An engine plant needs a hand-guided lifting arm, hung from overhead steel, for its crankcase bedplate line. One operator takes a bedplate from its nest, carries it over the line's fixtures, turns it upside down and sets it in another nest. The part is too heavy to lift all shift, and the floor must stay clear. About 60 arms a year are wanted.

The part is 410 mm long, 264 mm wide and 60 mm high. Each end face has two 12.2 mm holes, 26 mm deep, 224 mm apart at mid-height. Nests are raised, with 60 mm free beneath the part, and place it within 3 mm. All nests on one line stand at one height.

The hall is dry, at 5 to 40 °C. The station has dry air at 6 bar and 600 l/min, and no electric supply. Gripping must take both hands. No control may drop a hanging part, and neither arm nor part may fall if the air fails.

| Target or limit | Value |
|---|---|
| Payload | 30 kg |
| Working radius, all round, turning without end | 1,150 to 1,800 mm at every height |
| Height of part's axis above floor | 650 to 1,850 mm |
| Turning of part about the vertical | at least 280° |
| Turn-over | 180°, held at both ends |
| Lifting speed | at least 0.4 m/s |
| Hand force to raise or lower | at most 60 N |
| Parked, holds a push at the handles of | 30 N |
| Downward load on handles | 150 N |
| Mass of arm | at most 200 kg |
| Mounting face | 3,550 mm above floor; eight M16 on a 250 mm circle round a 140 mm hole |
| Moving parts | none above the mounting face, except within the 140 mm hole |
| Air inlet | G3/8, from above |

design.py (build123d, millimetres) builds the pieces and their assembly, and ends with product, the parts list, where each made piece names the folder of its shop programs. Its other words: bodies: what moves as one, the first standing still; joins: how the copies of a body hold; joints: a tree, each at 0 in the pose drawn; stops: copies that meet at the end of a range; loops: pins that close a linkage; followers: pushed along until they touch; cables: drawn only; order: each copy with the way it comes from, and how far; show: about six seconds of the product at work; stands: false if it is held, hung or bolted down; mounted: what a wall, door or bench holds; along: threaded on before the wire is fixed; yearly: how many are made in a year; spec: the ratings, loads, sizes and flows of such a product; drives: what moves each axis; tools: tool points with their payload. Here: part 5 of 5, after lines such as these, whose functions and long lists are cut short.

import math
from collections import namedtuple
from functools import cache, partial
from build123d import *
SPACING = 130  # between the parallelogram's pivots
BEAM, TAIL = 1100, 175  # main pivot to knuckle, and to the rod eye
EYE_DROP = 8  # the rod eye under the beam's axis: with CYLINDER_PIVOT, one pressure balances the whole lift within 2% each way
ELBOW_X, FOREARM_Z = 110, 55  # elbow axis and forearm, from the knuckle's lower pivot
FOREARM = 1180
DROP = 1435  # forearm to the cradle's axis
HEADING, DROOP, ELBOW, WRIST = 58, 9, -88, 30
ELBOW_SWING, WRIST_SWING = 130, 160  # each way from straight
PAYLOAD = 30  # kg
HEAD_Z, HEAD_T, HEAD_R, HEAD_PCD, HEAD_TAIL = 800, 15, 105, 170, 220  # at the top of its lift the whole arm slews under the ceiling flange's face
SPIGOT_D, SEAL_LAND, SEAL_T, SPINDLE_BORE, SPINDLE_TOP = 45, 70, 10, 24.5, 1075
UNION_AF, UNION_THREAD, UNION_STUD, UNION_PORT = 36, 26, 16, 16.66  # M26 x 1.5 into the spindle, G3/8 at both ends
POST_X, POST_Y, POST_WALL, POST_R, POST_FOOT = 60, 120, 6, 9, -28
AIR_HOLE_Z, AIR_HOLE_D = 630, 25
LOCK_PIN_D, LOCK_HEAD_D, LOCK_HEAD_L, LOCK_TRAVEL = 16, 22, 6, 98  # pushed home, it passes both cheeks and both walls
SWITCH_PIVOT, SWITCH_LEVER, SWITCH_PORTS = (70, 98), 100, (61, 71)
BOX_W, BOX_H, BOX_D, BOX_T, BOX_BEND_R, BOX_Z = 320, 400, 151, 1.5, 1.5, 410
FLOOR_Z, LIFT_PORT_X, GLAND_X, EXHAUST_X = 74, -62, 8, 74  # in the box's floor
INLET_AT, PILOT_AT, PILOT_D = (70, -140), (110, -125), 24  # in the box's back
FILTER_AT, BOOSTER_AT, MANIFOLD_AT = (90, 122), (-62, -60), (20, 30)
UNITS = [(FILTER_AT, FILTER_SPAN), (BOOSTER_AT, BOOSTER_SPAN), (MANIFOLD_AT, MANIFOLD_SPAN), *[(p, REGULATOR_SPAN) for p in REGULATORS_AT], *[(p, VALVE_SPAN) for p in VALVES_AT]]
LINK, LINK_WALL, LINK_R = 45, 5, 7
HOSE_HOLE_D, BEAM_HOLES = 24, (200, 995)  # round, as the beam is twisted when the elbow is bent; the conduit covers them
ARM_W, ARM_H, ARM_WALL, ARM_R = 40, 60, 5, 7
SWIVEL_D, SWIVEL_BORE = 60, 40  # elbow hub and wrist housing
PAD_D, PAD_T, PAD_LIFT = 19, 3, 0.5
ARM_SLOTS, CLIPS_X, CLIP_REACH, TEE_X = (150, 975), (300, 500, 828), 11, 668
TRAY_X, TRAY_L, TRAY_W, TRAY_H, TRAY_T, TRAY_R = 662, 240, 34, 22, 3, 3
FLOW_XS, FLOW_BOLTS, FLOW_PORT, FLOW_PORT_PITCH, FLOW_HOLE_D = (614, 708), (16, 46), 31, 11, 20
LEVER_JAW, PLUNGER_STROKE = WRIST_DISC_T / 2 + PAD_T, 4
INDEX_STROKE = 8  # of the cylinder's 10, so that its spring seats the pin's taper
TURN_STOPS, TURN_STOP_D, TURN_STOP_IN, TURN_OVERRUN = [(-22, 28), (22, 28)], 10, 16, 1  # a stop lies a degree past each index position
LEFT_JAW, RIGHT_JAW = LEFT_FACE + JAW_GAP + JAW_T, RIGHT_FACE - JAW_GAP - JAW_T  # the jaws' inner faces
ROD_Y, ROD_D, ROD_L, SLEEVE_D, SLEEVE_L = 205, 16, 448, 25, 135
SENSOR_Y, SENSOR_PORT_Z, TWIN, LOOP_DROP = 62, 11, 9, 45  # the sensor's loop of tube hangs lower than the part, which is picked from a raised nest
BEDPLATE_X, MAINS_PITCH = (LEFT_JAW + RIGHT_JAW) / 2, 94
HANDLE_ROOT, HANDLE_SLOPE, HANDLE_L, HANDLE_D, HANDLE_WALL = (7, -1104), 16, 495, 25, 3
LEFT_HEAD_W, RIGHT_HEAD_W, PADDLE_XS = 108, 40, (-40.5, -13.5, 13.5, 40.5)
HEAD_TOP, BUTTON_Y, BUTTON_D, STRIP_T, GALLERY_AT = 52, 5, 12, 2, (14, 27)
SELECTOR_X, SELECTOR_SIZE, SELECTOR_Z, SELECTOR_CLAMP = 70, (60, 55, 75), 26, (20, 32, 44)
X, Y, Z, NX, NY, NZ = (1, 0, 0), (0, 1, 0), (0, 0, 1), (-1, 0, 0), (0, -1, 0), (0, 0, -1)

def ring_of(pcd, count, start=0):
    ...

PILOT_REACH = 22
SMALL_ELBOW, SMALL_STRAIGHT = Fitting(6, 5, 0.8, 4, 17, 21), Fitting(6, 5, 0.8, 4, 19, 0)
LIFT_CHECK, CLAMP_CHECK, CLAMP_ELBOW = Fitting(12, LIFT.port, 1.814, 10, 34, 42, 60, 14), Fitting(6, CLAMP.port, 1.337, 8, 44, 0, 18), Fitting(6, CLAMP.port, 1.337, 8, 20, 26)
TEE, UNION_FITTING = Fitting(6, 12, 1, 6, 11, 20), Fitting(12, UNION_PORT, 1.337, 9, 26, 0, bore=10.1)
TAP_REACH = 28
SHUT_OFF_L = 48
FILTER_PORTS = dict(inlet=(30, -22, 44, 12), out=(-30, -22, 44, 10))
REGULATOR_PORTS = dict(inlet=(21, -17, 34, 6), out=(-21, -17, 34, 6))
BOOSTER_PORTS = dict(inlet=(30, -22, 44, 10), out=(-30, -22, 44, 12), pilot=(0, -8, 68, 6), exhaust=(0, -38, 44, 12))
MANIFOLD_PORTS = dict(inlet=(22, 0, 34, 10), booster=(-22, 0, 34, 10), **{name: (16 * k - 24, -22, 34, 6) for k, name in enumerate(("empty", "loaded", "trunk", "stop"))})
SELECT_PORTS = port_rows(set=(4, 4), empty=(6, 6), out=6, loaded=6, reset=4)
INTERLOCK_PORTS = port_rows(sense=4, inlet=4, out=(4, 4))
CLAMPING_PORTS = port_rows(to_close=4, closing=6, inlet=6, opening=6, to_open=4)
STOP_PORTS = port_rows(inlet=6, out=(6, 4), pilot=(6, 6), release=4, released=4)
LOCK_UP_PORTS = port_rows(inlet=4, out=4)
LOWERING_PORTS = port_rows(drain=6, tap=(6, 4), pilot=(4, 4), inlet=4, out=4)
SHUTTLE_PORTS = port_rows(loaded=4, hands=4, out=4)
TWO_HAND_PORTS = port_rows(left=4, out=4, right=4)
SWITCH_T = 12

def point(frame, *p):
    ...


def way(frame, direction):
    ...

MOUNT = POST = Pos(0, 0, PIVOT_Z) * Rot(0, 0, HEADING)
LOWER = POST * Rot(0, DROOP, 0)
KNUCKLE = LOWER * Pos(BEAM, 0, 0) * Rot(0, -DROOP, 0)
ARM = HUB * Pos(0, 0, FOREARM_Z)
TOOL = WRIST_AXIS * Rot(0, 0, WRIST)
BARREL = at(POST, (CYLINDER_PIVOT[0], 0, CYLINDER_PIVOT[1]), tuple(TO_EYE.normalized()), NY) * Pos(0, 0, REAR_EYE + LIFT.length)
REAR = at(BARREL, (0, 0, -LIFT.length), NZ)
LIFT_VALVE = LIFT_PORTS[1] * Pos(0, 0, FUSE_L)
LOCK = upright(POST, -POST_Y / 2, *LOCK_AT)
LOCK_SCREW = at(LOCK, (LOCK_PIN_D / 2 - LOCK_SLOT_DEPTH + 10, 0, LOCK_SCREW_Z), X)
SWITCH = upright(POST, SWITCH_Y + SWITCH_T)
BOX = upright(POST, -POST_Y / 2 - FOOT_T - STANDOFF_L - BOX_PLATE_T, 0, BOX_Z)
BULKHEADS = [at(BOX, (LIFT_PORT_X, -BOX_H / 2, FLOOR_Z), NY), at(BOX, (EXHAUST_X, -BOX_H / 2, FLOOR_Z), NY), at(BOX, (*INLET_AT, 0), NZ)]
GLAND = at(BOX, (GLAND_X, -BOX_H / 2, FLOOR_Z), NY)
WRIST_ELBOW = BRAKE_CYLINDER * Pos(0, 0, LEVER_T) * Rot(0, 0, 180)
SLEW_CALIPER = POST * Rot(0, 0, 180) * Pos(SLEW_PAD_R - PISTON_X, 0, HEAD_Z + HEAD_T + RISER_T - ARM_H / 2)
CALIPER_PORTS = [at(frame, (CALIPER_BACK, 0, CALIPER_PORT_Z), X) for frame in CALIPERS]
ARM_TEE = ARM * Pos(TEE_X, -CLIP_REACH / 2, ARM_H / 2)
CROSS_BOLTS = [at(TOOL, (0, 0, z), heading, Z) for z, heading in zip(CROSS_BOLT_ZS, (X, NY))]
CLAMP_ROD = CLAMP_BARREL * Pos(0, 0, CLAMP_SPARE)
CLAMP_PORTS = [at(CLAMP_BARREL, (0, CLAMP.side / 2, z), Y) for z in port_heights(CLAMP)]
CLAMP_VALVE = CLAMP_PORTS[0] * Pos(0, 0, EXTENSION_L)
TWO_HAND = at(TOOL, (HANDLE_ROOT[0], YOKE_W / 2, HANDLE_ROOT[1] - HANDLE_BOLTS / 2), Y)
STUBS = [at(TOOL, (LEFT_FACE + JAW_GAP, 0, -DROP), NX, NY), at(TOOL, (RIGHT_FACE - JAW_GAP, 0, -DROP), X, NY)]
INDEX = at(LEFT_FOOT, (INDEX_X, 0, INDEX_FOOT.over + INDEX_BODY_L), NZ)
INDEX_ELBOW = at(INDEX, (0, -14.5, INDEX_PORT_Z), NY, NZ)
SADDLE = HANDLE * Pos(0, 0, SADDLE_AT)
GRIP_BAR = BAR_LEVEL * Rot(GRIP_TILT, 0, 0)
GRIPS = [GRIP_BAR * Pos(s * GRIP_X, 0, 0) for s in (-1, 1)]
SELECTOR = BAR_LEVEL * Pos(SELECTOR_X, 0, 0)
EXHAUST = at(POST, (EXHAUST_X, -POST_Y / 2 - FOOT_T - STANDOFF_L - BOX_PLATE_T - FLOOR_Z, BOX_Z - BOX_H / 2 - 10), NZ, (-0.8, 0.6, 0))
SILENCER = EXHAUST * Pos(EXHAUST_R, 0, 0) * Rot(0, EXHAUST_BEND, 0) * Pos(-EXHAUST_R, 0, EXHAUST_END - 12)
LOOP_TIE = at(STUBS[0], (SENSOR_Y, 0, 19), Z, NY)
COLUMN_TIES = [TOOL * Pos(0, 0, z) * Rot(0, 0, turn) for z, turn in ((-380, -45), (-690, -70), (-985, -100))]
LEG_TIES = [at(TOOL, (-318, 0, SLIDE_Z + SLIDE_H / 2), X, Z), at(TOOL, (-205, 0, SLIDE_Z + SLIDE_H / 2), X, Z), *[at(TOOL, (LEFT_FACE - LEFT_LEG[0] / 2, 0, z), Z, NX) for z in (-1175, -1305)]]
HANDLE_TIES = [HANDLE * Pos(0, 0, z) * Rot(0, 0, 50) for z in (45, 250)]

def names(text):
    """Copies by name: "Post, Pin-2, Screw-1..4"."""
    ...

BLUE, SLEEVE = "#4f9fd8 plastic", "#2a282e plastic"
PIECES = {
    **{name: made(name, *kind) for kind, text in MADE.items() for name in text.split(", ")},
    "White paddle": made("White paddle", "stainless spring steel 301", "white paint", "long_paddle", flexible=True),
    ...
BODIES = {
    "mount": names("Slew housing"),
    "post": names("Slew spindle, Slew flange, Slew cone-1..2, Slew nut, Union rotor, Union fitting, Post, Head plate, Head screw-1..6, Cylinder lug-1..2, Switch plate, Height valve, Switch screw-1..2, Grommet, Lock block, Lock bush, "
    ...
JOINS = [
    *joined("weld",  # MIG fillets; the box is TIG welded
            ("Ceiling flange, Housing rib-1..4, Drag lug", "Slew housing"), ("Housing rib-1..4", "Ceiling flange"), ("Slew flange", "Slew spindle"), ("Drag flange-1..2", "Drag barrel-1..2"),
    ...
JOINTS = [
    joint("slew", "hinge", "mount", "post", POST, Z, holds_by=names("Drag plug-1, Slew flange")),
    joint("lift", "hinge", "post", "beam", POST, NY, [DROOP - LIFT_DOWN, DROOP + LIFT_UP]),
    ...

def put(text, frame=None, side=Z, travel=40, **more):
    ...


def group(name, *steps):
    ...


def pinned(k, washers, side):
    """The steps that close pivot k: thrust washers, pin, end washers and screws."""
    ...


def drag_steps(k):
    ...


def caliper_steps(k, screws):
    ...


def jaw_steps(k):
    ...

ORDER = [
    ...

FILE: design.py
    group("forearm", put("Forearm"), put("Elbow hub", ARM, NX), put("Stop dog", ARM, NX), put("Wrist housing", ARM, X), put("Gusset", ARM, NZ, 110), put("Brake fork-1..2", ARM),
          put("Swivel cup-1, Swivel cone-1", ARM, NZ), put("Swivel cup-2, Swivel cone-2", ARM), put("Swivel cup-3", ARM, NZ), put("@wrist spindle", ARM, NZ, 240), put("Swivel cup-4, Swivel cone-4", ARM),
          put("Shield ring-1", ARM, NZ), put("Shield ring-2, Shield ring-4", ARM), put("Swivel nut-2", ARM), put("Wrist disc", ARM), put("Pin washer-9", ARM), put("Pin screw-9", ARM),
          put("@lower lever", ARM, NX, 80), put("@upper lever", ARM, Z, 60), put("Lever bolt", ARM, NY, 50), put("Lever nut", ARM, Y),
          put("Arm grommet-1..2, Slot grommet-1..2", ARM, NZ), put("@valve tray", ARM, NZ), put("Tray screw-1..2", ARM, NZ), put("Tube clip-1..3, Brake tee", ARM), put("Clip screw-1..3", ARM),
          put("@collar", ARM, NZ, 200), put("Set screw-1", TOOL, NY), put("Set screw-2", TOOL, Y)),
    # gripper, on the bench
    *[group(f"jaw {k}", put(f"Jaw bar-{k}"), put(f"Locating pin-{2 * k - 1}..{2 * k}", STUBS[k - 1], NZ), put(f"Jaw pad-{2 * k - 1}..{2 * k}", STUBS[k - 1], NZ, 70), put(f"Pad screw-{4 * k - 3}..{4 * k}", STUBS[k - 1]),
            put(("Guide sleeve-1..2", "Guide rod-1..2")[k - 1], STUBS[k - 1], NZ), put(f"Guide screw-{2 * k - 1}..{2 * k}", STUBS[k - 1]),
            put(f"Part sensor-{k}", STUBS[k - 1], Z, 70), *([put("Guide bush-1..2", STUBS[0], NZ)] if k == 1 else [])) for k in (1, 2)],
    group("index", put("Index cylinder, Index rod"), put("Index pin", INDEX), put("Air elbow-2", INDEX, NY)),
    group("slider", put("Slide bar"), put("Slide lug", TOOL), put("Left leg", TOOL, NZ), put("Left foot", TOOL, NZ), put("Turn stop pin-1..2", TOOL, X), *jaw_steps(1), put("@index", TOOL, Z, 60), put("Index screw-1..4", TOOL, Z, 55),
          put("Rail", TOOL, NZ), put("Rail screw-1..6", TOOL, NZ), put("Carriage-1..2", TOOL, X, 300)),
    group("clamp cylinder", put("Clamp barrel, Clamp rod"), put("Rod nut", CLAMP_ROD), put("Rod clevis", CLAMP_ROD)),
    group("selector", put("Selector box, Selector knob")),
    group("grip bar", put("Grip bar"), put("Handle saddle", GRIP_BAR, X, 240), put("Set screw-3", SADDLE, NY), put("Selector clamp", GRIP_BAR, X, 150), put("@selector", SELECTOR), put("Selector screw", SELECTOR, NZ, 60),
          put("Left grip", GRIP_BAR, NX, 120), put("Right grip", GRIP_BAR, X, 60), put("Grip screw-1..4", GRIP_BAR, NZ), put("Button valve-1..4, Brake button", GRIP_BAR),
          put("Left keeper, Right keeper", GRIP_BAR), put("Keeper screw-1..4", GRIP_BAR), put("White paddle-1..3, Blue paddle, Red paddle", GRIP_BAR),
          put("Left strip, Right strip", GRIP_BAR), put("Paddle screw-1..5", GRIP_BAR), put("Thumb guard-1..4", GRIP_BAR),
          put("Guard screw-1..2, Guard screw-5..6", GRIP_BAR, NX, 16), put("Guard screw-3..4, Guard screw-7..8", GRIP_BAR, X, 16)),
    group("gripper", put("Yoke base"), put("Yoke side-1..2", TOOL), put("Clamp plate", TOOL, Z, 140), put("Yoke roof, Valve guard", TOOL), put("Right leg", TOOL, NZ), put("Right foot", TOOL, NZ), *jaw_steps(2), *drag_steps(2),
          put("@clamp cylinder", TOOL, NX, 320), put("Clamp screw-1..4", TOOL, X), put("Port extension", TOOL), put("Clamp check valve", TOOL), put("Clamp elbow", path=[[0, 0, 10], way(TOOL, (0, -80, 0))]),
          put("Bedplate", TOOL, NX, 460), put("@slider", TOOL, NX, 320), put("Carriage washer-1..8", TOOL, NZ, 20), put("Carriage screw-1..8", TOOL, NZ, 20), put("Push screw-1..2", TOOL, NY), put("Fork pin", TOOL, NY), put("Fork clip", TOOL, Y),
          put("Two-hand block", TWO_HAND), put("Two-hand screw-1..2", TWO_HAND), put("@handle arm", TOOL, NY), put("Handle screw-1..4", TOOL, NY, 16), put("@grip bar", SADDLE, NY), put("Saddle cap", SADDLE, Y), put("Saddle screw-1..2", SADDLE, Y), put("@column", TOOL), put("Column screw-1..4", TOOL)),
    group("lift cylinder", put("Lift barrel, Lift rod"), put("Rod eye", BARREL, Z, 60), put("Rear eye", REAR), put("Rear eye screw-1..4", REAR, Z, 50), put("Breather, Hose fuse", BARREL, Y), put("Lift check valve", BARREL, Y)),
    group("lock guide", put("Lock block"), put("Lock bush", LOCK), put("Block screw-2", LOCK, NX)),
    # the control box is built, piped and tried on the bench; so is the slew unit, whose tube is pushed into the union's fitting before the union is screwed in
    group("control box", put("@box carrier"), put("@box", BOX), put("Box screw-1..4", BOX, Z, 170),
          put("Filter regulator, Booster, Manifold, Balance regulator-1..2, Selector valve, Interlock valve, Clamp valve, Stop valve, Lock-up valve, Lowering valve, Shuttle valve", BOX, Z, 170),
          put("Unit screw-1..24", BOX, Z, 170), put("Shut-off valve", BOX, NZ)),
    group("union", put("Union rotor, Union stator"), put("Union fitting", POST, NZ)),
    group("slew unit", put("@slew housing"), put("Level screw-1..4", MOUNT, NZ), put("Slew cup-1, Slew cone-1", MOUNT, NZ, 60), put("Slew seal", MOUNT, NZ), put("Slew disc", MOUNT, NZ), put("Slew disc screw-1..6", MOUNT, NZ),
          put("@spindle", MOUNT, NZ, 240), put("Slew cup-2, Slew cone-2", MOUNT, Z, 80), put("Slew nut", MOUNT, Z, 60), put("@union", MOUNT, Z, 50), put("Cover ring", MOUNT, Z, 90), put("Top cover", MOUNT, Z, 60),
          put("Cover screw-1..3", MOUNT, Z, 55), *drag_steps(1)),
    # from the ceiling down
    put("@slew unit"), put("@post", POST, NZ), put("Head screw-1..6", POST, NZ, 37), put("Grommet", POST, X), put("Caliper riser", SLEW_CALIPER, X, 70), *caliper_steps(2, "Riser screw-1..2"),
    put("@link", POST, NZ, 220), *pinned(2, "Post washer-3..4", NZ),
    put("Block screw-1", LOCK), put("@lock guide", LOCK), put("Lock screw-1..2", LOCK), put("Lock pin", LOCK, Z, 110), put("Thumb screw", LOCK_SCREW),
    put("@beam", POST, NZ, 100), *pinned(1, "Post washer-1..2", NZ),
    put("@knuckle", KNUCKLE, X, 80), *pinned(3, "Thrust washer-1..2", NZ), *pinned(4, "Thrust washer-3..4", Z),
    put("@lift cylinder", POST, NX, 200), put("Rear pin, Clevis pin", POST, NY, 110), put("Clevis clip-1..2", POST, Y),
    put("Height valve, Height lever", POST, X, 60), put("Switch screw-1..2", POST, NY),
    put("@control box", BOX), put("Standoff screw-1..4", path=[way(BOX, (0, 0, 20)), way(BOX, (-200, 0, 0))]), put("@door", path=[way(BOX, (0, 9, 0)), way(BOX, (0, 0, 40))]), put("Door screw-1..4", BOX),
    put("@forearm", KNUCKLE, X, 120), put("Elbow disc", KNUCKLE), put("Elbow disc screw-1..2", KNUCKLE), put("Elbow pin", KNUCKLE, Z, 150), put("Swivel nut-1", KNUCKLE, NZ),
    put("Elbow buffer-1..2", KNUCKLE), put("Stop sleeve-1..2", KNUCKLE), put("Buffer screw-1..2", KNUCKLE, Z, 38), *caliper_steps(1, "Caliper screw-1..2"),
    put("@gripper", TOOL, NZ, 130), *[step for k, frame in enumerate(CROSS_BOLTS, 1) for step in (
        put(f"Saddle washer-{2 * k - 1}", frame), put(f"Cross bolt-{k}", frame, Z, 65), put(f"Saddle washer-{2 * k}", frame, NZ), put(f"Cross nut-{k}", frame, NZ))],
    put("Exhaust tube", EXHAUST), put("Silencer", SILENCER), put("Column tie-1..3, Leg tie-1..4, Handle tie-1..2, Loop tie", in_place="tied"),
]


def hose(d, finish, *runs):
    """A line through runs (body, frame, points...). A point may end in its direction; otherwise it follows its neighbours."""
    stations = [(body, Vector(point(frame, *p[:3])), Vector(way(frame, p[3])) if len(p) > 3 else None) for body, frame, *points in runs for p in points]
    through = []
    for k, (body, place, heading) in enumerate(stations):
        heading = heading or (stations[k + 1][1] - place).normalized() + (place - stations[k - 1][1]).normalized()
        through.append([body, [round(v, 2) for v in place], [round(v, 3) for v in heading.normalized()]])
    return {"d": d, "finish": finish, "through": through}


def socket(unit, ports, name):
    x, y, top, _ = ports[name]
    return UNITS[unit][0][0] + x, UNITS[unit][0][1] + y, BOX_T + top - 10


def arch(d, start, end, height, leave=Z, arrive=NZ):  # inside the box
    return hose(d, BLUE, ("post", BOX, (*start, leave), ((start[0] + end[0]) / 2, (start[1] + end[1]) / 2, height), (*end, arrive)))


def to_gland(k, start):  # inside the box
    x, z = [*ring_of(17, 6), (0, 0)][k]
    return hose(TRUNK[k], BLUE, ("post", BOX, (*start, Z), (0.8 * start[0] + 0.2 * GLAND_X, start[1] - 35, 100 + z), (GLAND_X + x, 45 - BOX_H / 2, FLOOR_Z + z, NY), (GLAND_X + x, -BOX_H / 2, FLOOR_Z + z, NY)))


def from_grommet(k, d, start, *runs, leave=Z):
    """A tube from a socket in the box, out through the grommet in its back."""
    x, y = (a + b for a, b in zip(PILOT_AT, ring_of(12.4, 6)[k]))
    middle = ((start[0] + x) / 2, (start[1] + y) / 2, 88 + 6 * k)
    return hose(d, TUBE, ("post", BOX, (*start, leave), middle, (x, y, 30, NZ), (x, y, -20, NZ)), *runs)


def strand(k, *stations):
    """Tube k of the trunk, where the bundle runs bare along a link's x: its place beside the stations (x, y, z, direction)."""
    side, up = [*ring_of(12.2, 6, 30), (0, 0)][k]
    return [(*(Vector(x, y + side, z) + Vector(heading).cross(Vector(Y)).normalized() * up), heading) for x, y, z, heading in stations]


def flow_port(x, side):
    """From the forearm's floor down into a flow control's inlet (-1), or up from its outlet (1)."""
    heading = (0, 0, side)
    return [(x + FLOW_PORT + side * 3.3, 0, ARM_WALL - ARM_H / 2, heading), (x + FLOW_PORT + side * FLOW_PORT_PITCH / 2, 0, -ARM_H / 2 - TRAY_H - 6, heading)][::-side]


def to_button(x, y, mouth):
    """From a barb under a button valve, along the gallery of its grip's head, into the sleeve at the mouth."""
    side = math.copysign(1, mouth)
    return (x, BUTTON_Y + y, HEAD_TOP - 14, NZ), (x + 9 * side, GALLERY_AT[0] + y - 1, GALLERY_AT[1] - 1 + (x - mouth) * side / 15, (side, 0, 0)), (mouth + 8 * side, GALLERY_AT[0] + y, GALLERY_AT[1], (side, 0, 0))


FILTER, BOOSTER, MANIFOLD, EMPTY, LOADED, SELECT, INTERLOCK, CLAMPING, STOP, LOCK_UP, LOWERING, SHUTTLE = (partial(socket, k, ports) for k, ports in enumerate(
    [FILTER_PORTS, BOOSTER_PORTS, MANIFOLD_PORTS, REGULATOR_PORTS, REGULATOR_PORTS, SELECT_PORTS, INTERLOCK_PORTS, CLAMPING_PORTS, STOP_PORTS, LOCK_UP_PORTS, LOWERING_PORTS, SHUTTLE_PORTS]))
TUBE = "black plastic"
TRUNK = (4, 6, 4, 6, 4, 6, 6)  # release signal, supply, loaded signal, opening line, two-hand signal, closing line, brake line
TRUNK_BEND, TRUNK_Z = 28, 8  # the bundle turns under the beam's roof
BEAM_IN, BEAM_OUT = (BEAM_HOLES[0], 0, -LINK / 2 - 5, Z), (BEAM_HOLES[1], 0, -LINK / 2 - 5, NZ)
BEAM_RUN = [(x + TRUNK_BEND * math.sin(a), 0, TRUNK_Z - TRUNK_BEND * (1 - math.cos(a)), (math.cos(a), 0, -math.sin(a)))
            for x, turns in ((BEAM_HOLES[0] + TRUNK_BEND, (-90, -45, 0)), (BEAM_HOLES[1] - TRUNK_BEND, (0, 45, 90))) for a in map(math.radians, turns)]
ARM_IN, ARM_OUT = (ARM_SLOTS[0] - 14, 0, -46, (0.55, 0, 0.83)), (ARM_SLOTS[1] + 26, -3, -44, (0.9, -0.15, -0.45))
ARM_RUN = (ARM_SLOTS[0] + 65, 0, 0, X), (ARM_SLOTS[1] - 75, 0, 0, X)
COLUMN_END, HANDLE_END, LEG_END, YOKE_END, RIGHT_END = (31.5, 0, 0, NZ), (21, 22, -85), (21.5, 0, 0, NZ), (205, -54, -1080, X), (254, 4, -1300, (-0.2, -0.8, -0.57))
IN_SOCKET = (SMALL_ELBOW.reach - 10, 0, SMALL_ELBOW.high, NX)
TWO_HAND_END = (HANDLE_ROOT[0], 92, -1062, (0, 0.5, -0.87))
TIE_X, TIE_Z = FOREARM - SWIVEL_D / 2 - 3, -ARM_H / 2 - 7  # the gusset's clipped corner

# The only supply is dry shop air, 6 bar and 600 l/min, at the union's G3/8; there is nothing electric.
#   lift, 12 mm: union, spindle, post, shut-off valve, filter regulator, manifold, booster, lift check valve, hose fuse, cylinder. The booster exhausts through the silencer.
#     The lift check valve is open only while control air passes the stop valve, the lock-up valve and the lowering valve. The loaded arm needs 5 bar, and the
#     lock-up valve vents the pilot at 5.3, so the air is shut in before a sagging supply lets the arm sink. The fuse shuts if a tube bursts.
#   balance, 6 mm: the empty or the loaded regulator, selector valve, the booster's pilot. The selector valve is detented. It is set to loaded by the signal that passes
#     the knob and both part sensors, and reset only by the interlock valve, so neither the knob nor a lost tube takes the balance from a hanging part.
#   clamp, 6 mm: stop valve, clamp valve, a flow control on the forearm in each line, cylinder. The check valve in the closing line keeps the jaws shut until the opening line pilots it.
#     The clamp valve centres when its pilots fall, so the jaws move only while the paddles are held.
#     Close: the two outer white paddles, two-hand block, shuttle valve. Once the jaws are on the part, the loaded signal keeps them pressed through the shuttle valve.
#     Release: knob at empty, blue paddle, stop valve, height valve (open from just off the bottom of the lift to 30 above the set-down height), lowering valve. This shuts the
#     lift check valve and bleeds the cylinder through a needle into the empty regulator: the arm sinks at 80 mm/s, and the cylinder's pressure falls only once the part rests.
#     The interlock valve senses that pressure at the cylinder's own tap; 0.25 bar above the empty balance it passes the signal on, which opens the jaws and resets the selector valve.
#   stop, 6 mm: the red paddle's latching valve puts on the slew, elbow and wrist brakes and pilots the stop valve, which locks the lift and cuts the clamp. Index, 6 mm: the inner white paddle.
#   For service the shut-off valve vents the box and takes a padlock; with the parking pin in, the buttons on the two check valves bleed the cylinders.
#   The trunk's seven tubes run in sleeves, but bare inside the beam and the forearm: gland, lower beam, elbow loop, forearm, wrist loop, column. The brake line branches to the forearm's tee in the wrist loop.
CABLES = [
    hose(12, BLUE, ("post", POST, (0, 0, SPINDLE_TOP - UNION_STUD - UNION_FITTING.high + 12, NZ), (0, 0, HEAD_Z + 20, NZ), (-8, 0, AIR_HOLE_Z + 40, NZ), (POST_X / 2, 0, AIR_HOLE_Z, X), (260, -25, 690), (480, -55, 675), (545, -62, 585), (515, -72, 480),
                    (449, -80, 380), (301, -95, 265), (189, -90, 220), (100, -76, 236)), ("post", BULKHEADS[2], (0, 0, SHUT_OFF_L + 15, NZ), (0, 0, SHUT_OFF_L - 12, NZ))),
    hose(12, BLUE, ("post", BULKHEADS[0], (0, 0, 0, Z)), ("post", POST, (-110, -280, 168), (-172, -288, 182), (-232, -274, 234), (-285, -200, 430)), ("lift barrel", LIFT_VALVE, (LIFT_CHECK.reach + 70, 20, LIFT_CHECK.high), (LIFT_CHECK.reach - 15, 0, LIFT_CHECK.high, NX))),
    from_grommet(2, 4, LOWERING("out"), ("post", POST, (85, -135, 350), (-40, -130, 470), (-250, -125, 540)), ("lift barrel", LIFT_VALVE, (45, 0, LIFT_CHECK.pilot + 40), (0, 0, LIFT_CHECK.pilot - 9, NZ))),
    from_grommet(3, 6, LOWERING("tap"), ("post", POST, (76, -140, 335), (-44, -130, 440), (-190, -108, 455)), ("lift barrel", LIFT_VALVE, (30, -75, LIFT_CHECK.tap), (0, 12 - TAP_REACH, LIFT_CHECK.tap, Y))),
    from_grommet(1, 6, STOP("pilot2"), ("post", POST, (98, -132, 365), (-40, -125, 500), (-215, -95, HEAD_Z - 10), (-268, -38, HEAD_Z + 60)), ("post", CALIPER_PORTS[1], (0, 0, 8, NZ))),
    *[from_grommet(k, 4, start, ("post", POST, (x + 24, -85, 320), (x / 2 + 6, -42, 268), (x / 2 + 10, -41, 200)), ("post", SWITCH, (x, 132, SWITCH_T / 2, NY))) for k, start, x in zip((4, 0), (STOP("released"), LOWERING("pilot")), SWITCH_PORTS)],
    from_grommet(5, 6, (FILTER_AT[0], FILTER_AT[1] - 113, BOX_T + 28), ("post", BOX, (PILOT_AT[0] + 8, PILOT_AT[1] - 60, -40, NY)), leave=(0, -0.8, 0.6)),  # the filter's drain
    arch(12, (*INLET_AT, 0), FILTER("inlet"), 125), arch(10, FILTER("out"), MANIFOLD("inlet"), 85), arch(10, MANIFOLD("booster"), BOOSTER("inlet"), 115),
    hose(12, BLUE, ("post", BOX, (*BOOSTER("out"), Z), (-85, -120, 82), (LIFT_PORT_X, -BOX_H / 2, FLOOR_Z, NY))),
    hose(12, BLUE, ("post", BOX, (*BOOSTER("exhaust"), Z), (-20, -110, 118), (50, -135, 100), (EXHAUST_X, 6 - BOX_H / 2, FLOOR_Z, NY))),
    arch(6, MANIFOLD("empty"), EMPTY("inlet"), 105), arch(6, MANIFOLD("loaded"), LOADED("inlet"), 92), arch(6, EMPTY("out"), SELECT("empty"), 75), arch(6, LOADED("out"), SELECT("loaded"), 84), arch(6, SELECT("out"), BOOSTER("pilot"), 120),
    arch(6, MANIFOLD("stop"), STOP("inlet"), 72), arch(6, STOP("out"), CLAMPING("inlet"), 76), arch(4, STOP("out2"), LOCK_UP("inlet"), 135), arch(4, LOCK_UP("out"), LOWERING("inlet"), 62),
    arch(6, LOWERING("drain"), SELECT("empty2"), 130), arch(4, LOWERING("tap2"), INTERLOCK("sense"), 138), arch(4, LOWERING("pilot2"), INTERLOCK("inlet"), 108),
    arch(4, INTERLOCK("out"), SELECT("reset"), 62), arch(4, INTERLOCK("out2"), CLAMPING("to_open"), 96), arch(4, SELECT("set2"), SHUTTLE("loaded"), 118), arch(4, SHUTTLE("out"), CLAMPING("to_close"), 100),
    *[to_gland(k, start) for k, start in enumerate((STOP("release"), MANIFOLD("trunk"), SELECT("set"), CLAMPING("opening"), SHUTTLE("hands"), CLAMPING("closing"), STOP("pilot")))],

    hose(28, SLEEVE, ("post", GLAND, (0, 0, 0, Z)), ("post", POST, (35, -255, 80), (72, -235, 5), (105, -185, -90), (117, -128, -165), (124, -65, -198)), ("beam", POST, (140, -12, -160)), ("beam", LOWER, BEAM_IN)),
    *[hose(d, BLUE, ("beam", LOWER, *strand(k, BEAM_IN, *BEAM_RUN, BEAM_OUT))) for k, d in enumerate(TRUNK)],
    hose(28, SLEEVE, ("beam", LOWER, BEAM_OUT), ("knuckle", KNUCKLE, (-92, -8, -95), (-58, -28, -150), (-12, -62, -166), (42, -102, -124)), ("forearm", KNUCKLE, (ELBOW_X - 25, -122, -48)), ("forearm", ARM, ARM_IN)),
    *[hose(TRUNK[k], BLUE, ("forearm", ARM, *strand(k, ARM_IN, *ARM_RUN, ARM_OUT))) for k in (0, 1, 2, 4, 6)],
    *[hose(6, BLUE, ("forearm", ARM, *strand(k, ARM_IN, ARM_RUN[0], (x - 5, 0, 0, X)), *flow_port(x, -1))) for k, x in zip((3, 5), FLOW_XS)],
    *[hose(6, BLUE, ("forearm", ARM, *flow_port(x, 1), *strand(k, (x + 2 * FLOW_PORT + 5, 0, 0, X), ARM_RUN[1], ARM_OUT))) for k, x in zip((3, 5), FLOW_XS)],
    hose(6, BLUE, ("forearm", ARM_TEE, (0, 0, -TEE.length, NZ)), ("forearm", ARM, (TEE_X + 35, 0, 13, X), (ARM_RUN[1][0], 0, 13, X), (ARM_OUT[0] + 4, ARM_OUT[1], ARM_OUT[2] + 7, ARM_OUT[3]))),
    hose(6, BLUE, ("forearm", CALIPER_PORTS[0], (0, 0, 8, Z)), ("forearm", ARM, (165, -6, 96), (142, 0, 128), (106, 8, 120), (122, 12, 92), (170, 10, 62), (235, 0, 44), *[(x, -CLIP_REACH / 2, ARM_H / 2 + 4.2, X) for x in CLIPS_X[:2]]), ("forearm", ARM_TEE, (-8, 0, TEE.high, X))),
    hose(6, BLUE, ("forearm", ARM_TEE, (8, 0, TEE.high, X)), ("forearm", ARM, (CLIPS_X[2], -CLIP_REACH / 2, ARM_H / 2 + 4.2, X), (885, -4, 62), (955, 0, 108)), ("upper lever", WRIST_ELBOW, IN_SOCKET)),
    hose(22, SLEEVE, ("forearm", ARM, ARM_OUT, (1055, -16, -63), (1120, -28, -98), (1154, -48, -156), (1156, -40, -212)), ("forearm", TOOL, (-36, 20, -257), (-80, 5, -290), (-132, -15, -305), (-172, -40, -282)),
         ("yoke", TOOL, (-152, -60, -250), (-105, -68, -239), (-45, -62, -253), (2, -45, -300)), *[("yoke", tie, COLUMN_END) for tie in COLUMN_TIES]),
    hose(2, TUBE, ("forearm", ARM, (1112, -27, -110, NY), (1118, -40, -94), (TIE_X - 8, -14, TIE_Z - 12), (TIE_X, -4, TIE_Z, Y), (TIE_X, 4, TIE_Z, Y), (TIE_X - 10, 11, TIE_Z - 14), (1122, 6, -106), (1112, -27, -110, NY))),  # a cable tie carries the wrist loop

    hose(20, SLEEVE, ("yoke", COLUMN_TIES[2], COLUMN_END), ("yoke", TOOL, (14, -56, -1042), (52, -68, -1076), (100, -60, -1092), (150, -54, -1088), YOKE_END)),  # spiral wrap
    hose(6, TUBE, ("yoke", TOOL, (0, -32, -975, Z), (18, -20, -928), (42, -4, -932)), ("yoke", CLAMP_VALVE, (0, 0, CLAMP_CHECK.high - 10, NZ))),
    hose(6, TUBE, ("yoke", TOOL, (140, -55, -1088, X), (188, -62, -1058)), ("yoke", CLAMP_PORTS[1], (CLAMP_ELBOW.reach - 10, 0, CLAMP_ELBOW.high, NX))),
    hose(4, TUBE, ("yoke", TOOL, (140, -55, -1088, NX), (114, -46, -1048), (100, -10, -1016)), ("yoke", CLAMP_VALVE, (0, PILOT_REACH - 9, CLAMP_CHECK.pilot, NY))),
    hose(10, SLEEVE, ("yoke", COLUMN_TIES[2], COLUMN_END), ("yoke", TOOL, (22, -20, -1000), (28, 6, -1002), (18, 52, -1018), TWO_HAND_END)),  # to the two-hand block
    *[hose(4, TUBE, ("yoke", TOOL, TWO_HAND_END), ("yoke", TWO_HAND, (3 * k - 3, y - 14, 64 + 6 * k), (x, y, top - 10, NZ))) for k, (x, y, top, _) in enumerate(reversed(TWO_HAND_PORTS.values()))],
    hose(10, SLEEVE, ("yoke", TOOL, YOKE_END, (255, -52, -1092), (298, -52, -1122), (322, -40, -1160), (318, 10, -1212), (290, 38, -1246), (260, 30, -1276), RIGHT_END)),
    *[hose(4, TUBE, ("yoke", TOOL * Pos(0.7 * y, 0, 0), RIGHT_END, (246, -70, -1345)), ("right jaw", STUBS[1], (SENSOR_Y + 85, y - 35, 18), (SENSOR_Y + 55, y, SENSOR_PORT_Z, NX), (SENSOR_Y + 12, y, SENSOR_PORT_Z, NX))) for y in (-3, 3)],
    hose(12, SLEEVE, ("yoke", COLUMN_TIES[2], COLUMN_END), ("yoke", TOOL, (-10, -56, -1040), (-28, -68, -1086), (-64, -100, -1110)), ("slider", TOOL, (-118, -100, -1130), (-162, -40, -1119)),
         *[("slider", tie, LEG_END) for tie in LEG_TIES[1::-1]], ("slider", TOOL, (-358, 0, -1117), (-374, 0, -1140)), *[("slider", tie, LEG_END) for tie in LEG_TIES[2:]]),
    hose(6, TUBE, ("slider", LEG_TIES[3], LEG_END), ("slider", TOOL, (-376, -26, -1326)), ("slider", INDEX_ELBOW, IN_SOCKET)),
    *[hose(4, TUBE, ("slider", LEG_TIES[3] * Pos(0, 0.7 * y, 0), LEG_END), ("slider", TOOL * Pos(y, 0, 0), (-367, -22, -1338), (-352, -38, -1378), (-338, -42, -1425), (-334, -54, -1478)), ("left jaw", LOOP_TIE, (10 + LOOP_DROP + TWIN / 2, 0.7 * y, 0, NZ)),
           ("left jaw", STUBS[0], (SENSOR_Y + 34, y - 48, 0), (SENSOR_Y + 56, y - 18, 8), (SENSOR_Y + 12, y, SENSOR_PORT_Z, NX))) for y in (-3, 3)],
    hose(16, SLEEVE, ("yoke", COLUMN_TIES[2], COLUMN_END), ("yoke", TOOL, (-4, -60, -1055)), *[("yoke", tie, (21, 0, 0, Z)) for tie in HANDLE_TIES], ("yoke", SADDLE, (*HANDLE_END, Z))),
    hose(16, SLEEVE, ("yoke", SADDLE, (*HANDLE_END, (-0.6, 0.2, 0.8)), (-18, 30, -60), (-58, 10, -30)), ("yoke", GRIPS[0], (LEFT_HEAD_W / 2 + 8, *GALLERY_AT, NX), (LEFT_HEAD_W / 2 - 2, *GALLERY_AT, NX))),
    hose(10, SLEEVE, ("yoke", SADDLE, (*HANDLE_END, X), (65, 34, -88), (112, 24, -65), (128, -9, -18)), ("yoke", GRIPS[1], (2 - RIGHT_HEAD_W / 2, *GALLERY_AT, X))),
    hose(10, SLEEVE, ("yoke", HANDLE_TIES[1], (21, 0, 0, Z)), ("yoke", SADDLE, (48, 34, -98)), ("yoke", SELECTOR, (0, SELECTOR_SIZE[1] / 2 - 10, SELECTOR_Z + SELECTOR_SIZE[2] - 14, NY))),
    *[hose(4, TUBE, ("yoke", GRIPS[0], *to_button(x, y, LEFT_HEAD_W / 2))) for x in PADDLE_XS for y in (-3, 3)],
    *[hose(4, TUBE, ("yoke", GRIPS[1], *to_button(0, y, -RIGHT_HEAD_W / 2))) for y in (-3, 3)],
]

product = {
    "name": "Overhead pneumatic balancing arm with bedplate gripper",
    "yearly": 60,
    "pieces": PIECES,
    "bodies": BODIES,
    "joins": JOINS,
    "joints": JOINTS,
    "loops": [{"between": ["link", "knuckle"], "at": point(KNUCKLE, 0, 0, SPACING), "axis": way(POST, Y)},
              {"between": ["lift rod", "beam"], "at": point(LOWER, -TAIL, 0, -EYE_DROP), "axis": way(POST, Y)},
              {"between": ["left jaw", "right jaw"], "type": "slot", "at": point(TOOL, LEFT_JAW + 100, -ROD_Y, -DROP), "axis": way(TOOL, Y), "along": way(TOOL, X)}],
    "followers": [{"joint": "height lever", "between": names("Height lever, Trip rail"), "toward": -1}, {"joint": "lower lever", "between": names("Wear screw, Brake plunger"), "toward": -1}],
    "stops": [{"joint": name, "at": end, "between": names(pair)} for name, end, pair in (
        ("elbow", -ELBOW_SWING - ELBOW, "Stop dog, Elbow buffer-2"), ("elbow", ELBOW_SWING - ELBOW, "Stop dog, Elbow buffer-1"),
        ("wrist", -WRIST_SWING - WRIST, "Stop finger, Gusset"), ("wrist", WRIST_SWING - WRIST, "Stop finger, Gusset"),
        ("turn over", -TURN_OVERRUN, "Stub flange-1, Turn stop pin-1"), ("turn over", 180 + TURN_OVERRUN, "Stub flange-1, Turn stop pin-2"),
        ("parking pin", 0, "Lock pin, Thumb screw"), ("parking pin", LOCK_TRAVEL, "Lock pin, Lock bush"))],
    # All at 6 bar, so peak equals rated. The two "brakes" are the check valves that shut the air in
    "drives": [{"joint": "lift", "by": names("Lift barrel, Lift rod"), "rated": 1250, "peak": 1250, "speed": 25, "brake": True},  # near level; 1100 at the bottom and 870 at the top, where the load's moment is less too
               {"joint": "clamp", "by": names("Clamp barrel, Clamp rod"), "rated": 990, "peak": 990, "speed": 70, "brake": True},  # it closes on the rod side
               {"joint": "index", "by": names("Index cylinder, Index rod"), "rated": 75, "peak": 75, "speed": 100},  # air draws the pin, the cylinder's spring shoots it
               {"joint": "slew brake", "by": names("Caliper-2, Brake piston-2"), "rated": 1170, "peak": 1170, "speed": 10},  # with linings of friction 0.35 it holds 135 N m
               {"joint": "elbow brake", "by": names("Caliper-1, Brake piston-1"), "rated": 1170, "peak": 1170, "speed": 10},  # 57 N m
               {"joint": "wrist brake", "by": names("Brake cylinder, Brake plunger"), "rated": 470, "peak": 470, "speed": 10}],  # 18 N m
    "tools": [{"on": "Jaw bar-2", "at": point(TOOL, BEDPLATE_X, 0, -DROP), "payload_kg": PAYLOAD}],
    "cables": CABLES,
    "order": ORDER,
    "show": [{"move": {"slew brake": -PAD_LIFT, "elbow brake": -PAD_LIFT, "wrist brake": -PLUNGER_STROKE}, "seconds": 0.2}, {"move": {"lift": 40}, "seconds": 1.3}, {"move": {"slew": -50, "elbow": 110, "wrist": -90}, "seconds": 1.8}, {"move": {"index": INDEX_STROKE}, "seconds": 0.2},
             {"move": {"turn over": 180}, "seconds": 1.3}, {"move": {"index": 0}, "seconds": 0.2}, {"move": {"lift": 0}, "seconds": 1.2}, {"move": {"clamp": 50}, "seconds": 0.7},
             {"move": {"slew brake": 0, "elbow brake": 0, "wrist brake": 0}, "seconds": 0.2}],
    "stands": False,
    "mounted": names("Ceiling flange"),  # the beam or plate overhead needs a hole of 140 for the pilot, the cover and the union
    "spec": {"grams": 166000, "mates": [["Ceiling flange-1", "PCD 250"], ["Union stator-1", "G3/8"]],
             "loads": [{"on": "Jaw bar-2", "newtons": 9.81 * PAYLOAD, "way": [0, 0, -1]}, {"on": "Grip bar-1", "newtons": 150, "way": [0, 0, -1]}, {"in": "Caliper-1", "bar": 7}],
             # The air goes on from the union through the tubes under "cables"
             "flows": [{"of": "air", "bar": 6, "in": point(POST, 0, 0, SPINDLE_TOP + 50), "out": point(POST, 0, 0, SPINDLE_TOP - UNION_STUD - UNION_FITTING.high + 4), "bore": 10}]},
}
